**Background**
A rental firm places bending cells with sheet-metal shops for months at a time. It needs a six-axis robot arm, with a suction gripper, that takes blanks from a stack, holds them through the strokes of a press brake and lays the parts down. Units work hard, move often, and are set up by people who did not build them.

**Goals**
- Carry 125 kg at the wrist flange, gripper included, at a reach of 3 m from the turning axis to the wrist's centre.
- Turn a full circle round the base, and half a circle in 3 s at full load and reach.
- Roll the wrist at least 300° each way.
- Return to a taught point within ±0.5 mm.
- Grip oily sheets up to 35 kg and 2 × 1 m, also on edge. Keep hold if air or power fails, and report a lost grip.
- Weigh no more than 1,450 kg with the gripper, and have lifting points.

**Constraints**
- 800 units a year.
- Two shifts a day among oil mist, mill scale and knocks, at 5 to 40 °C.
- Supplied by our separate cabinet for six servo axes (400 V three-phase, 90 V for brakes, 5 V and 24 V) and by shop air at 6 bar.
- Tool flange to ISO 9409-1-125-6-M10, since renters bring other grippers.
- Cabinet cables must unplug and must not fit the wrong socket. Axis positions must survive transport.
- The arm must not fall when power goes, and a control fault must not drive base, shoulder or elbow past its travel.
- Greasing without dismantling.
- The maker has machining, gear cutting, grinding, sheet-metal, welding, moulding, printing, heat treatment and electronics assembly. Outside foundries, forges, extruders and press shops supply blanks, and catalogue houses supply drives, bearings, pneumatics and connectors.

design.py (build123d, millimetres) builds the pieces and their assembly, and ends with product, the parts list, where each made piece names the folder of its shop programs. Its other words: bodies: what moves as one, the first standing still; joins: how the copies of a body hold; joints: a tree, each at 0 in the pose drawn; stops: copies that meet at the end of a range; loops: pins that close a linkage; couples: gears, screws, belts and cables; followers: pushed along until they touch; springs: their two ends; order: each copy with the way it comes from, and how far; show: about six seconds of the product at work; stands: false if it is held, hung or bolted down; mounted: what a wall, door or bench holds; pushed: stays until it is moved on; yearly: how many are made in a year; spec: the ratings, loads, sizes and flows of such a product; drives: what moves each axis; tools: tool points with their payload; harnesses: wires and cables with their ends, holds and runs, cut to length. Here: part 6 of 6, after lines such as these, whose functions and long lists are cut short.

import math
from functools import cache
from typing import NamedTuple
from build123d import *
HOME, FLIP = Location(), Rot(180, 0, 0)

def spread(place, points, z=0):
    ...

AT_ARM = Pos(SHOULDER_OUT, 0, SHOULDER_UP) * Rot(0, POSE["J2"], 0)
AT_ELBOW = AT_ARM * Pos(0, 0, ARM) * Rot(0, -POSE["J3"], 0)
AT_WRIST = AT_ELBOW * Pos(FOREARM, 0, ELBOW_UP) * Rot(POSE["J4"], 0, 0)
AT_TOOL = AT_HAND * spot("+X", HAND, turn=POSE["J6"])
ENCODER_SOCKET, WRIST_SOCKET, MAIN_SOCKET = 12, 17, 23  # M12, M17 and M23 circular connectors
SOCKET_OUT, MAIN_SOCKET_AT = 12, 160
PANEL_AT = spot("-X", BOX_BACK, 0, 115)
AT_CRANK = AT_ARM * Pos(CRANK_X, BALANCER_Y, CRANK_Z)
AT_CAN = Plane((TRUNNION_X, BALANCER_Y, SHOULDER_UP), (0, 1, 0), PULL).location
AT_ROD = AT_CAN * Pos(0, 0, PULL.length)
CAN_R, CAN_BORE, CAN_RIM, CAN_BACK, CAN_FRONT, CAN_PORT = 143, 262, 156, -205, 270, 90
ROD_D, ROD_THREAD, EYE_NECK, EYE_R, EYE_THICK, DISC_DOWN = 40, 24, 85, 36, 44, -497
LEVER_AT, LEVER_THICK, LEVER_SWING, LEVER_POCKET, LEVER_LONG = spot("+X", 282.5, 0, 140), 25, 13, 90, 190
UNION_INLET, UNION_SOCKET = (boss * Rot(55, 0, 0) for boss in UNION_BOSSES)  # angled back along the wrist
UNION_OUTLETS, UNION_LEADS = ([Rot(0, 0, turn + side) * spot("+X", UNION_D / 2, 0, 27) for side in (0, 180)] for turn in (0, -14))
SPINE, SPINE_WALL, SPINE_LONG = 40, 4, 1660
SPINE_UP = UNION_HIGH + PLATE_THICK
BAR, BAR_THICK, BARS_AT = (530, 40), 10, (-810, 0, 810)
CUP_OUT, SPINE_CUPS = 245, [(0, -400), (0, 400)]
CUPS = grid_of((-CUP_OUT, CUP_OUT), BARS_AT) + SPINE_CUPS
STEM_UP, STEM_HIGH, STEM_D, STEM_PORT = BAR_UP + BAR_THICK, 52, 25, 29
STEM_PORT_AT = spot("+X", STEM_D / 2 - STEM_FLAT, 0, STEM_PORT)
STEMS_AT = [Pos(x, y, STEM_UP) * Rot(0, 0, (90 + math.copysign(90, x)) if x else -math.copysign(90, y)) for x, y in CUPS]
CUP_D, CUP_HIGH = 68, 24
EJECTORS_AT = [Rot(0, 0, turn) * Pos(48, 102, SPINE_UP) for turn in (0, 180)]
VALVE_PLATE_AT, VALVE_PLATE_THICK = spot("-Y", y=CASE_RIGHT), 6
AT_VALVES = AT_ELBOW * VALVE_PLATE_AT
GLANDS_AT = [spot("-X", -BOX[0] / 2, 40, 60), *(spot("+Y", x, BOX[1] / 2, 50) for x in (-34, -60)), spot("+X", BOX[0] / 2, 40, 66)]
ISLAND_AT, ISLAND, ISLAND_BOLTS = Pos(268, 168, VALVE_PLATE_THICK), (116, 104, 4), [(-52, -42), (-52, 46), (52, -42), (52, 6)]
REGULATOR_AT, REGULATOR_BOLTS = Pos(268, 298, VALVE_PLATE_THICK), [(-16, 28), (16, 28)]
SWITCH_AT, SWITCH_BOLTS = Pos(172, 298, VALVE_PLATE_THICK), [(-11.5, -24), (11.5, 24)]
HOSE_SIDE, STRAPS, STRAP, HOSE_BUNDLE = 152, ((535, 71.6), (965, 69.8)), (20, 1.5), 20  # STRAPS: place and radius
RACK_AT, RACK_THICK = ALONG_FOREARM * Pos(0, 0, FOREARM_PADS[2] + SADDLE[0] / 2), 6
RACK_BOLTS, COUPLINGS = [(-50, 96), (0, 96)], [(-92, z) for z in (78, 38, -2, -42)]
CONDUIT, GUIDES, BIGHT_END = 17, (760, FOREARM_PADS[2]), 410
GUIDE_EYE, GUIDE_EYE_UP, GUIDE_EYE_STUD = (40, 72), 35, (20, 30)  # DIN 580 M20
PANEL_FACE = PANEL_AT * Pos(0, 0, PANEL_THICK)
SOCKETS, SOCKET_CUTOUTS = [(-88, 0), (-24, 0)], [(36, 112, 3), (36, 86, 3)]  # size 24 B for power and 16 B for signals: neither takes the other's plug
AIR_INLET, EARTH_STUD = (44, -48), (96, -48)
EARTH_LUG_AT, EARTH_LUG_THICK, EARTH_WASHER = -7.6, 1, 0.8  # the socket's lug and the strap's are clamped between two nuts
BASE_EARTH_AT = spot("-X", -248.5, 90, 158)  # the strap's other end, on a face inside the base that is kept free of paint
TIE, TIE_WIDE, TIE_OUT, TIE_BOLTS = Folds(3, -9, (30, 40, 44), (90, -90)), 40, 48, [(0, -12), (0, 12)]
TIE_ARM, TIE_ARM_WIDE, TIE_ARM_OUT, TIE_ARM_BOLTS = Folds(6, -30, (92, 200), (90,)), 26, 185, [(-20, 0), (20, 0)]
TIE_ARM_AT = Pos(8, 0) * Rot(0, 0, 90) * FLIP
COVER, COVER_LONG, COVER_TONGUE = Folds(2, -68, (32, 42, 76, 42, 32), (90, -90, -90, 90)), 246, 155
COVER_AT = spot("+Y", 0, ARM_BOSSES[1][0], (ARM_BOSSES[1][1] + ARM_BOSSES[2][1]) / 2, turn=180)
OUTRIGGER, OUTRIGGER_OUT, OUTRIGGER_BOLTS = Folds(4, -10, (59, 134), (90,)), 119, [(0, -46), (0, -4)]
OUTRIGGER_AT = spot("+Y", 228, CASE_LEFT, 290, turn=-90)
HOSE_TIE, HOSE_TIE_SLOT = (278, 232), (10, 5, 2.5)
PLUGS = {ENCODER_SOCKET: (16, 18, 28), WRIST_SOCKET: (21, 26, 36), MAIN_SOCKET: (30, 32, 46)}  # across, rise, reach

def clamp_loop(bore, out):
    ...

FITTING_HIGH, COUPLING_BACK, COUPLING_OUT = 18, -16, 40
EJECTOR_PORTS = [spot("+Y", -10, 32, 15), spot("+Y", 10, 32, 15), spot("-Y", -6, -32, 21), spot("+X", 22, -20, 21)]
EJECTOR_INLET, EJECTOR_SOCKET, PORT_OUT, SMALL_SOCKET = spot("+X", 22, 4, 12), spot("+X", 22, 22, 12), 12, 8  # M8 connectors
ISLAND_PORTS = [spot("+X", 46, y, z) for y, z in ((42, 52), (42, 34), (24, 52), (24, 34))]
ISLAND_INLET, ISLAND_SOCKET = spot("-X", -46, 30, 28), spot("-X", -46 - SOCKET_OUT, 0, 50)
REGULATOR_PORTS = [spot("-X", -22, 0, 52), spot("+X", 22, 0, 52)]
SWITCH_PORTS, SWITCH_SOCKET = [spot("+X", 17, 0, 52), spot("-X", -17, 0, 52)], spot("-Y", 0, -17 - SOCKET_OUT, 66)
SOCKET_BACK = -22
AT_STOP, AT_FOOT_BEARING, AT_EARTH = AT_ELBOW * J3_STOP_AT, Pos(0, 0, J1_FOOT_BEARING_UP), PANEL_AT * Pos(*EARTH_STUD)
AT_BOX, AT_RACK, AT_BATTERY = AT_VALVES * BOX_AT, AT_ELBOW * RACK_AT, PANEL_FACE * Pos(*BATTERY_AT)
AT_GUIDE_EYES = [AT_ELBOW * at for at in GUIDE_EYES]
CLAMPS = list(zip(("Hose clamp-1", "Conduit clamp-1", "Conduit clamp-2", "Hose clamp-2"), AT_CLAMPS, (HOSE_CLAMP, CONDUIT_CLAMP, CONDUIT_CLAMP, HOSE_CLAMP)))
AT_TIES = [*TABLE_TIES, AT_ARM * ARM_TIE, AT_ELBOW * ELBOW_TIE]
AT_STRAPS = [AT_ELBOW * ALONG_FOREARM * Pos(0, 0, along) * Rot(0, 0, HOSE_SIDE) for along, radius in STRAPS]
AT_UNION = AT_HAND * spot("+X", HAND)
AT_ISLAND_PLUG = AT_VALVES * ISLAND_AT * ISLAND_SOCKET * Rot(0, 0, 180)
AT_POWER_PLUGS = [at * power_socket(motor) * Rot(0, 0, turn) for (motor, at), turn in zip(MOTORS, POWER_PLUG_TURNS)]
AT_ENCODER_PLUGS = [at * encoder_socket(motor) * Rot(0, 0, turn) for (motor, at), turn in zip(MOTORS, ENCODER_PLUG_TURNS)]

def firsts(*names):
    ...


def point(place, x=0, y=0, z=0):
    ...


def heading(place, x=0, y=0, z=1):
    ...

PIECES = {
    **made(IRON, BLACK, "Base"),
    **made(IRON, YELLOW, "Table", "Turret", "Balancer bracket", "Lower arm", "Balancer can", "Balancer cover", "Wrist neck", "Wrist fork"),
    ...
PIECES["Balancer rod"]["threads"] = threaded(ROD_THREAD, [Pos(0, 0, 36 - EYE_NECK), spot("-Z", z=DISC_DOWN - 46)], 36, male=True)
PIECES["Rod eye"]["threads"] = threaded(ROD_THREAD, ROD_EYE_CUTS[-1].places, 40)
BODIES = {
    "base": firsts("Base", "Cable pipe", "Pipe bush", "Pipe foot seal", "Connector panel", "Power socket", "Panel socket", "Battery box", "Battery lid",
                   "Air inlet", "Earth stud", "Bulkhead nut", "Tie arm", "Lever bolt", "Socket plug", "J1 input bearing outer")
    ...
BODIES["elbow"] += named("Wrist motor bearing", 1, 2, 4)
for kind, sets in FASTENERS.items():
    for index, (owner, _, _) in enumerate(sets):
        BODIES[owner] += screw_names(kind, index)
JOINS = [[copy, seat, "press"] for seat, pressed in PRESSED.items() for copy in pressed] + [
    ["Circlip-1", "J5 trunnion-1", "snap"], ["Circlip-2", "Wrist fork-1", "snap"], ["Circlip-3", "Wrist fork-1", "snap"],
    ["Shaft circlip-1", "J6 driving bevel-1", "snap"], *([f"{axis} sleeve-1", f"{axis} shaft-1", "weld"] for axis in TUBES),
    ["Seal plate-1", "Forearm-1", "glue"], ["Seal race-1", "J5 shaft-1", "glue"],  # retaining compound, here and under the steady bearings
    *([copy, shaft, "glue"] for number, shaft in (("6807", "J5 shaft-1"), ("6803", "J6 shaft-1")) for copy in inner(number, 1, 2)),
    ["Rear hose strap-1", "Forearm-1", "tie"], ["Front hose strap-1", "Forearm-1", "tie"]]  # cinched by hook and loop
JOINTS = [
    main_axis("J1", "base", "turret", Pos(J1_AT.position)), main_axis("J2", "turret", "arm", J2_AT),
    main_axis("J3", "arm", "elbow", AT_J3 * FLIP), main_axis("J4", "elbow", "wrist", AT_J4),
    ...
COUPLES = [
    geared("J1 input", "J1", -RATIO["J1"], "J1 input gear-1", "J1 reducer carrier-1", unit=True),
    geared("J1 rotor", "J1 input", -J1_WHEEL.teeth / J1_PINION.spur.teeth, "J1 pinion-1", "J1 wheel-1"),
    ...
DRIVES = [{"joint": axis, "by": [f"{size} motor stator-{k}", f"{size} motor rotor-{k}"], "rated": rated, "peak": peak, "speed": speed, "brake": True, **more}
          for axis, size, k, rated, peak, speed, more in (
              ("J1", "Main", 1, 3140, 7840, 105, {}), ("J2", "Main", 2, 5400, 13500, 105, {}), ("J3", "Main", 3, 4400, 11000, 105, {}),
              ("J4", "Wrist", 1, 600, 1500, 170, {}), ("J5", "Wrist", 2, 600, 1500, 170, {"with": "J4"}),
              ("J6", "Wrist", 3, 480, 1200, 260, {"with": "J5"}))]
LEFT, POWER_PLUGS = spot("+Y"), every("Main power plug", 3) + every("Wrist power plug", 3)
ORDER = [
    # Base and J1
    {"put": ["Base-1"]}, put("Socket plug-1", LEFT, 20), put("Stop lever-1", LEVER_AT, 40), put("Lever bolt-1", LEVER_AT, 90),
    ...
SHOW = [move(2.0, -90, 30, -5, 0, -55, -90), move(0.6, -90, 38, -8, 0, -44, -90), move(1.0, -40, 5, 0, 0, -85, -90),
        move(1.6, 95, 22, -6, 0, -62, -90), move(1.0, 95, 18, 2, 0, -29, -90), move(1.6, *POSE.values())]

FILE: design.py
# ---------------------------------------------------------------- Cables and hoses

# All rails come from the controller's cabinet, which fuses them; its stop circuit, with the cell's fence, cuts the amplifiers and drops the brakes.
#   Power socket, 400 V three-phase from the six servo amplifiers: 18 A to each of J1 to J3 on the twelve 40 A contacts, 5 A to each of J4 to J6
#   on twelve of the 16 A ones, each with its earth; the socket's frame earths the panel's stud, and a strap from there the base
#   Power socket, 90 V from the brake output: 0.4 A to each motor's brake, on the other twelve 16 A contacts and through its power plug
#   Signal socket, 5 V and a serial pair from the axis card: 0.2 A to each encoder; four D cells keep the encoders' counts at 6 V
#   Signal socket, pins 25 to 30: the screens of the encoders' twisted-pair cables, which go on to the cabinet's earth bar
#   Signal socket, 24 V, 0.5 A, outputs RO1 to RO6 and inputs RI1 to RI3: to the valve board, and on to the solenoids and the switches
#   Air inlet, 6 bar: to the regulator, the pressure switch (RI1) and the valves, and from valve 4 to the gripper's two ejectors
# Valve 4 stays open in work, so the ejectors always have air; RO4 shuts it for a change of gripper, and valves 1 to 3 serve other grippers.
# The cups draw while the ejectors have no current, and their non-return valves keep the vacuum if the air fails. To let go, RO6 shuts the
# suction valves and RO5 blows the sheet off. Each vacuum switch is open to its four cups and closes at 0.6 bar, so one open cup drops RI2 or RI3;
# cups that a small blank doesn't cover are plugged
USER_NETS = ("+24V", "0V", "RO1", "RO2", "RO3", "RO4", "RO5", "RO6", "RI1", "RI2", "RI3", "0V")
VALVE_NETS, SWITCH_NETS = ("RO1", "RO2", "RO3", "RO4", "0V"), ("+24VF", "0V", "RI1")
GRIPPER_NETS = ("+24VF", "RO5", "0V", "RI2", "RI3", "RO6")
CORE_COLOURS = ("white", "brown", "green", "yellow", "grey", "pink", "blue", "red", "black", "violet", "orange", "red-blue")
HOSE, MAIN_BUNDLE, ARM_BUNDLE, MOTOR_BUNDLE = 8, 28, 23, 11
ON_THE_BENCH, FED_IN = {"after": "Tie arm screw-1"}, {"after": "Panel screw-1"}
AT_GLANDS = [AT_BOX * at for at in GLANDS_AT]


def tied(copy, place, at, along, **more):
    return {"tie": copy, "at": point(place, *at), "along": heading(place, *along), **more}


def on_bracket(k, bundle):
    return tied(f"Tie bracket-{k}", AT_TIES[k - 1], (TIE_OUT, 0, TIE.legs[1] + bundle / 2), (1, 0, 0), **FED_IN)


def breakout(place, at, along):
    return {"at": point(place, *at), "along": heading(place, *along)}


def in_gland(k):
    return {"by": f"Gland-{k}", "at": point(AT_GLANDS[k - 1], z=8), "along": heading(AT_GLANDS[k - 1])}


def plugged(unit, plug, place, thread, pins, **more):
    across, rise, reach = PLUGS[thread]
    return {"on": unit, "drawn": plug, "by": f"M{thread} {pins}", "at": point(place, reach, 0, rise), "out": heading(place, 1, 0, 0), **more}


def port(copy, place, out=PORT_OUT):
    return {"on": copy, "by": "fitting", "at": point(place, z=out), "out": heading(place)}


def hose(start, end, colour="blue"):
    return {"kind": f"{colour} PU hose", "d": HOSE, "from": start, "to": end}


def cable(kind, start, end, nets, pins, far_pins, amps, colours=CORE_COLOURS, **more):
    cores = [[net, str(a), str(b), colour, amps] for net, a, b, colour in zip(nets, pins, far_pins, colours)]
    return {"kind": kind, "from": start, "to": end, "cores": cores, **more}


def sleeved(*via, colour="black"):
    return {"via": list(via), "cover": f"{colour} sleeve"}


def motor_ends(n):
    size, k, thread = ("Main", n, MAIN_SOCKET) if n < 4 else ("Wrist", n - 3, WRIST_SOCKET)
    more = {"keyed": f"marker sleeve J{n}", **FED_IN}
    return {f"power {n}": plugged(f"{size} motor case-{k}", POWER_PLUGS[n - 1], AT_POWER_PLUGS[n - 1], thread, 6, **more),
            f"encoder {n}": plugged(f"{size} motor case-{k}", f"Encoder plug-{n}", AT_ENCODER_PLUGS[n - 1], ENCODER_SOCKET, 8, **more)}


def motor_wires(n):
    size, amps = ("4 mm2", 18) if n < 4 else ("1.5 mm2", 5)
    wires = [(f"J{n}{phase}", f"{size} {colour} PTFE flex 600 V", amps) for phase, colour in zip("UVW", ("red", "white", "black"))]
    wires += [("PE", f"{size} green-yellow PTFE flex 600 V", 0), (f"J{n}BK+", "0.5 mm2 yellow flex", 0.4), (f"J{n}BK-", "0.5 mm2 blue flex", 0.4)]
    insert, first = "large contacts" if n < 4 else "small contacts", 4 * ((n - 1) % 3) + 1
    contacts = [f"{insert}.{first + k}" for k in range(4)] + [f"small contacts.{11 + 2 * n + k}" for k in range(2)]
    return [[net, contact, f"power {n}.{k}", kind, current] for k, (contact, (net, kind, current)) in enumerate(zip(contacts, wires), 1)]


def encoder_nets(n):
    """Three twisted pairs, and the drain wire of the screen."""
    return f"J{n}+5V", f"J{n}GND", f"J{n}DATA+", f"J{n}DATA-", "BAT+", "BAT-", f"J{n}SCREEN"


def encoder_cable(n):
    return cable("3x2x0.14 screened twisted-pair robot cable", "jackets", f"encoder {n}", encoder_nets(n), range(7 * n - 6, 7 * n + 1),
                 (*range(1, 7), 8), 0.2, (*CORE_COLOURS[:6], "screen"))


def encoder_cores(n):
    """Where the jacket ends, two pairs and the sleeved drain wire go to the signal socket, and one pair to the battery's splices."""
    ends = [*(f"signal socket.{4 * n - 3 + k}" for k in range(4)), "plus.1", "minus.1", f"signal socket.{24 + n}"]
    return [[net, end, f"jackets.{7 * n - 6 + k}", f"0.14 mm2 {CORE_COLOURS[k]}", 0.2] for k, (net, end) in enumerate(zip(encoder_nets(n), ends))]


def panel_end(socket, k, pins, amps, along=0):
    return {"on": "Connector panel-1", "drawn": socket, "by": f"heavy-duty {pins}", "amps": amps, "fitted_in_place": True,
            "at": point(PANEL_FACE * Pos(*SOCKETS[k]), 0, along, SOCKET_BACK), "out": heading(PANEL_AT, z=-1)}


def lug(copy, place, out, **more):
    return {"on": copy, "by": "ring M8", "at": point(place), "out": out, "row": heading(place), **more}


def socket_on(copy, kind, place):
    return {"on": copy, "by": kind, "at": point(place, z=SOCKET_OUT), "out": heading(place)}

def on_elbow(*points):
    return [point(AT_ELBOW, *p) for p in points]


ROBOT_HARNESS = {
    "name": "Robot", **ON_THE_BENCH,
    "ends": {"large contacts": panel_end("Power socket-1", 0, 13, 40, -22), "small contacts": panel_end("Power socket-1", 0, 24, 16, 22),
             "signal socket": panel_end("Panel socket-1", 1, 48, 10),
             "jackets": {"by": "strip", **breakout(PANEL_FACE, (*SOCKETS[1], SOCKET_BACK - 50), (0, 0, -1))},
             **{pole: {"by": "splice", **breakout(AT_BATTERY, (x, -8, -92), (-1, 0, 0))} for pole, x in (("plus", -22), ("minus", -48))},
             **{name: end for n in range(1, 7) for name, end in motor_ends(n).items()},
             "earth": lug("Earth stud-1", AT_EARTH * Pos(0, 0, EARTH_LUG_AT) * FLIP, [0, -1, 0]),
             "battery": {"on": "Battery box-1", "by": "solder", "at": point(AT_BATTERY, z=-60), "out": [1, 0, 0], "row": [0, 1, 0], "pitch": 8},
             "air in": port("Air inlet-1", PANEL_AT * Pos(*AIR_INLET) * FLIP, -COUPLING_BACK),
             "air out": port("Filter regulator-1", AT_VALVES * REGULATOR_AT * REGULATOR_PORTS[1]) | FED_IN,
             "user": {"board": "Valve board-1", "ref": "J1", "fitted_in_place": True, **FED_IN}},
    "holds": {"base": tied("Tie arm-1", PANEL_AT * TIE_ARM_AT, (TIE_ARM.start + TIE_ARM.legs[0] - TIE_ARM.thick - MAIN_BUNDLE / 2, 0, TIE_ARM_OUT), (0, 0, 1)),
              "table": on_bracket(1, ARM_BUNDLE), "J1 tie": on_bracket(2, MOTOR_BUNDLE), "J2 tie": on_bracket(3, MOTOR_BUNDLE),
              "J1 fork": breakout(HOME, (-130, -196, 505), (0, -0.2, 1)), "J2 fork": breakout(HOME, (172, -240, 515), (1, -0.2, 0.4)),
              "arm foot": on_bracket(4, ARM_BUNDLE),
              "arm head": tied("Cable cover-1", AT_ARM * COVER_AT, (0, COVER_TONGUE, COVER.legs[1] - COVER.thick - ARM_BUNDLE / 2), (0, 1, 0),
                               after="Cable cover-1"),
              "outrigger": tied("Cable outrigger-1", AT_ELBOW * OUTRIGGER_AT,
                                (OUTRIGGER.start + OUTRIGGER.legs[0] - OUTRIGGER.thick - ARM_BUNDLE / 2, 0, OUTRIGGER_OUT), (0, 0, 1), **FED_IN),
              "case": on_bracket(5, ARM_BUNDLE),
              "wrist fork": breakout(AT_ELBOW, (-42, 52, 312), (-1, -0.3, -0.6)), "J3 fork": breakout(AT_ELBOW, (-128, -90, 150), (0, -0.4, -1)),
              "plate": tied("Valve plate-1", AT_VALVES, (*HOSE_TIE, VALVE_PLATE_THICK + HOSE / 2 + 0.5), (1, 0, 0), **FED_IN),
              "gland": in_gland(1) | FED_IN},
    "runs": [sleeved("large contacts", 212, "base"), sleeved("small contacts", 200, "base"), ["signal socket", 50, "jackets", 136, "base"],
             ["earth", 265, [-360, 55, 145], [-290, 15, 85], "base"],
             ["battery", 45, "plus", 27, "minus", 135, "base"], ["air in", 205, "base"],
             sleeved("base", 755, [-70, 14, 75], [0, 18, 170], [0, 12, 300], [4, 18, 392], [26, 66, 438], "table"),
             sleeved("base", 645, [-80, -8, 80], [-18, -12, 170], [-14, -12, 360], [-52, -52, 432], "J1 tie"),
             sleeved("base", 675, [-70, -26, 66], [4, -24, 125], [18, -18, 200], [16, -16, 300], [14, -14, 392], [38, -38, 432], "J2 tie"),
             sleeved("J1 tie", 136, "J1 fork"), sleeved("J1 fork", 98, "power 1"), ["J1 fork", 310, [-135, -180, 650], [-140, -205, 750], "encoder 1"],
             sleeved("J2 tie", 190, [126, -180, 455], "J2 fork"), sleeved("J2 fork", 100, "power 2"), ["J2 fork", 228, [285, -335, 522], "encoder 2"],
             sleeved("table", 880, [110, 390, 480], [290, 420, 660], "arm foot", colour="grey"),
             sleeved("arm foot", 375, "arm head", colour="grey"),
             sleeved("arm head", 795, point(AT_ARM, -60, 430, 875), *on_elbow((10, 490, 270), (150, 420, 335)), "outrigger", colour="grey"),
             sleeved("outrigger", 245, *on_elbow((144, 205, 322)), "case"), sleeved("case", 146, "wrist fork"),
             *[sleeved("wrist fork", long, f"power {n}") for n, long in ((4, 148), (5, 123), (6, 212))],
             *[["wrist fork", long, f"encoder {n}"] for n, long in ((4, 120), (5, 110), (6, 153))],
             sleeved("wrist fork", 255, *on_elbow((-125, -20, 240)), "J3 fork", colour="grey"), sleeved("J3 fork", 107, "power 3"),
             ["J3 fork", 228, *on_elbow((-150, -175, 35)), "encoder 3"],
             ["J3 fork", 345, *on_elbow((-80, -170, 112), (60, -207, 104)), "gland", 170, "user"],
             ["wrist fork", 620, *on_elbow((-115, -50, 270), (-60, -165, 215), (130, -162, 205), (225, -158, 231)), "plate",
              160, *on_elbow((345, -175, 262)), "air out"]],
    "wires": [*(wire for n in range(1, 7) for wire in motor_wires(n)), ["PE", "large contacts.13", "earth.1", "6 mm2 green-yellow"],
              *(core for n in range(1, 7) for core in encoder_cores(n)),
              ["BAT+", "battery.1", "plus.1", "0.5 mm2 red", 0.01], ["BAT-", "battery.2", "minus.1", "0.5 mm2 black", 0.01]],
    "cables": [*map(encoder_cable, range(1, 7)), hose("air in", "air out"),
               cable("12x0.25 robot cable", "signal socket", "user", USER_NETS, range(37, 49), range(1, 13), 0.5)]}
EARTH_STRAP = {
    "name": "Earth strap", **ON_THE_BENCH,
    "ends": {"stud": lug("Earth stud-1", AT_EARTH * Pos(0, 0, EARTH_LUG_AT - EARTH_LUG_THICK) * FLIP, [0, 0.6, -0.8]),
             "base": lug("Earth screw-1", BASE_EARTH_AT, [0, -1, 0], after="Earth nut-3")},
    "runs": [["stud", 320, [-360, 117, 110], [-310, 100, 110], [-295, 45, 150], [-270, 25, 160], "base"]],
    "wires": [["PE", "stud.1", "base.1", "6 mm2 green-yellow flex"]]}


def box_lead(name, ref, gland, end, nets, pins, run):
    return {"name": name, "after": "Valve plug-1", "holds": {"gland": in_gland(gland)}, "runs": [run],
            "ends": {"board": {"board": "Valve board-1", "ref": ref, "fitted_in_place": True}, "unit": end},
            "cables": [cable(f"{len(nets)}x0.34 cable", "board", "unit", nets, range(1, len(nets) + 1), pins, 0.2, d=6)]}


AT_SWITCH_SOCKET = AT_VALVES * SWITCH_AT * SWITCH_SOCKET
VALVE_LEAD = box_lead("Valve lead", "J2", 2, plugged("Valve island-1", "Valve plug-1", AT_ISLAND_PLUG, ENCODER_SOCKET, 5), VALVE_NETS, (1, 2, 4, 5, 3),
                      ["board", 115, "gland", 48, "unit"])
SWITCH_LEAD = box_lead("Switch lead", "J3", 3, {"on": "Pressure switch-1", "by": "M12 4", "at": point(AT_SWITCH_SOCKET), "out": heading(AT_SWITCH_SOCKET)},
                       SWITCH_NETS, (1, 3, 4), ["board", 108, "gland", 140, "unit"])


def single_hose(name, start, end, *way, colour="blue", after="Valve plug-1"):
    return {"name": name, "after": after, "ends": {"in": start, "out": end}, "runs": [["in", *way, "out"]], "cables": [hose("in", "out", colour)]}


SUPPLY_HOSES = [
    single_hose("Switch hose", port("Filter regulator-1", AT_VALVES * REGULATOR_AT * REGULATOR_PORTS[0]),
                port("Pressure switch-1", AT_VALVES * SWITCH_AT * SWITCH_PORTS[0]), 33),
    single_hose("Island hose", port("Pressure switch-1", AT_VALVES * SWITCH_AT * SWITCH_PORTS[1]),
                port("Valve island-1", AT_VALVES * ISLAND_AT * ISLAND_INLET), 200, point(AT_VALVES, 105, 255, 50))]
BIGHT = [*on_elbow((BIGHT_END + 190, 17, 130), (BIGHT_END + 60, 15, 122), (BIGHT_END, 74, 163), (BIGHT_END + 60, 115, 229)),
         *(point(at, x, 0, GUIDE_EYE_UP) for at in AT_GUIDE_EYES for x in (-50, 0, 50)), *on_elbow((1360, 83, 311))]
# From the rack onward, the gripper's hose and cable share one sleeve
FOREARM_HARNESS = {
    "name": "Forearm", "after": "Rack screw-1",
    "ends": {**{f"valve {k}": port("Valve island-1", AT_VALVES * ISLAND_AT * at) for k, at in enumerate(ISLAND_PORTS, 1)},
             **{f"coupling {k}": port(f"Hose coupling-{k}", at * FLIP, -COUPLING_BACK) for k, at in enumerate(spread(AT_RACK, COUPLINGS), 1)},
             "board": {"board": "Valve board-1", "ref": "J4", "fitted_in_place": True},
             "nose": port("Hose coupling-4", AT_RACK * Pos(*COUPLINGS[3]), RACK_THICK + COUPLING_OUT),
             "union air": port("Union ring-1", AT_UNION * UNION_INLET) | {"after": "Union screw-1"},
             "union": socket_on("Union ring-1", "M12 8", AT_UNION * UNION_SOCKET) | {"after": "Union screw-1", "fitted_in_place": True}},
    "holds": {**{end: {"by": f"{end} hose strap-1", "at": point(at, radius + HOSE_BUNDLE / 2), "along": heading(at), "after": f"{end} hose strap-1"}
                 for end, at, (along, radius) in zip(("Rear", "Front"), AT_STRAPS, STRAPS)},
              **{f"clamp {k}": {"by": clamp, "at": point(at * clamp_loop(*size)), "along": heading(at, 1, 0, 0), "after": clamp}
                 for k, (clamp, at, size) in enumerate(CLAMPS, 1)},
              "gland": in_gland(4), "sleeve": breakout(AT_ELBOW, (1212, -34, 140), (0.1, 1, -0.4))},
    "runs": [*([f"valve {k}", long, *on_elbow((375, -160, 232 + 5 * k), (420, -95, 258 + 5 * k)), "Rear"] for k, long in enumerate((275, 266, 283, 274), 1)),
             ["board", 115, "gland", 390, *on_elbow((410, -205, 90), (445, -120, 215)), "Rear"], {"via": ["Rear", 431, "Front"], "cover": "ties"},
             *(["Front", long, f"coupling {k}"] for k, long in enumerate((150, 144, 150, 170), 1)),
             ["Front", 400, *on_elbow((1122, -62, 276), (1200, -94, 228), (1208, -78, 178)), "sleeve"], ["nose", 97, "sleeve"],
             sleeved("sleeve", 160, *on_elbow((1190, 20, 126)), "clamp 1", colour="white"), sleeved("clamp 1", 343, "clamp 2", colour="white"),
             {"via": ["clamp 2", 1600, *BIGHT, "clamp 3"], "cover": f"white conduit {CONDUIT}"},
             sleeved("clamp 3", 380, point(AT_WRIST, -40, 240, -10), "clamp 4", colour="white"),
             ["clamp 4", 160, "union air"], ["clamp 4", 130, "union"]],
    "cables": [*(hose(f"valve {k}", f"coupling {k}") for k in range(1, 5)), hose("nose", "union air", "clear"),
               cable("6x0.25 robot cable", "board", "union", GRIPPER_NETS, range(1, 7), range(1, 7), 0.2)]}


def ejector_feed(k):
    """Air and a lead from the union's hub to one ejector."""
    at, nets = AT_TOOL * EJECTORS_AT[k - 1], (*GRIPPER_NETS[:3], GRIPPER_NETS[2 + k], GRIPPER_NETS[5])
    return [single_hose(f"Ejector hose {k}", port("Union hub-1", AT_TOOL * UNION_OUTLETS[k - 1]), port(f"Ejector-{k}", at * EJECTOR_INLET), 165,
                        colour="white", after="Spine screw-1"),
            {"name": f"Ejector lead {k}", "after": "Spine screw-1", "runs": [["hub", 210, "ejector"]],
             "ends": {"hub": socket_on("Union hub-1", "M8 5", AT_TOOL * UNION_LEADS[k - 1]), "ejector": socket_on(f"Ejector-{k}", "M8 5", at * EJECTOR_SOCKET)},
             "cables": [cable("5x0.25 white cable", "hub", "ejector", nets, range(1, 6), range(1, 6), 0.1)]}]


def vacuum_hoses(k):
    """One ejector serves the three cups of its side and one on the spine."""
    side, at = 3 - 2 * k, AT_TOOL * Rot(0, 0, 180 * (k - 1))
    cups = [(0, SPINE_CUPS[1][1]), (CUP_OUT, BARS_AT[2]), (CUP_OUT, BARS_AT[0]), (CUP_OUT, 0)]
    ends = {f"port {n}": port(f"Ejector-{k}", at * EJECTORS_AT[0] * place) | {"after": "Ejector screw-1"}
            for n, place in enumerate(EJECTOR_PORTS)}
    for n, (x, y) in enumerate(cups):
        cup = CUPS.index((side * x, side * y))
        ends[f"cup {n}"] = port(f"Hose fitting-{cup + 1}", AT_TOOL * STEMS_AT[cup] * STEM_PORT_AT, FITTING_HIGH)
    ways = [[240], [130, "270", 291, "560", 358, point(at, 90, 745, 105)], [259, "-200", 341, "-540", 376, point(at, 90, -745, 105)],
            [180]]
    tie = lambda y: tied("Spine-1", at, (SPINE / 2 + HOSE / 2 + 0.5, int(y), SPINE_UP + SPINE / 2), (0, 1, 0))
    return [{"name": f"Vacuum hose {4 * k - 3 + n}", "ends": {"in": ends[f"port {n}"], "out": ends[f"cup {n}"]},
             "holds": {y: tie(y) for y in way if isinstance(y, str)}, "runs": [["in", *way, "out"]], "cables": [hose("in", "out", "white")]}
            for n, way in enumerate(ways)]


HARNESSES = [ROBOT_HARNESS, EARTH_STRAP, VALVE_LEAD, SWITCH_LEAD, *SUPPLY_HOSES, FOREARM_HARNESS,
             *ejector_feed(1), *ejector_feed(2), *vacuum_hoses(1), *vacuum_hoses(2)]

product = {
    "name": "Six-axis press brake tending robot, 125 kg, 3 m reach",
    "yearly": 800,
    "pieces": PIECES, "bodies": BODIES, "joins": JOINS, "joints": JOINTS, "couples": COUPLES, "drives": DRIVES,
    "followers": [{"joint": "stop lever", "between": ["Stop lever-1", "Table-1"], "pushed": True}],
    "stops": [{"joint": "stop lever", "at": at, "between": ["Stop lever-1", "Base-1"]} for at in (0, 2 * LEVER_SWING)],
    "loops": [{"between": ["rod", "arm"], "at": point(AT_CRANK), "axis": [0, 1, 0]}],
    "springs": [{"copy": copy, "from": ["can", point(AT_CAN, z=CAN_FRONT)], "to": ["rod", point(AT_ROD, z=DISC_DOWN)]}
                for copy in firsts("Outer spring", "Inner spring", "Core spring")],
    # The payload is the arm's, for any gripper; this suction frame takes sheets to 35 kg
    "tools": [{"on": "Tool flange-1", "at": point(AT_TOOL, z=STEM_UP + STEM_HIGH + CUP_HIGH), "payload_kg": 125}],
    "harnesses": HARNESSES, "order": ORDER, "show": SHOW,
    "stands": False, "mounted": ["Base-1"],
    "spec": {"grams": 1260000, "mates": [["Tool flange-1", "PCD 125"]]},
}
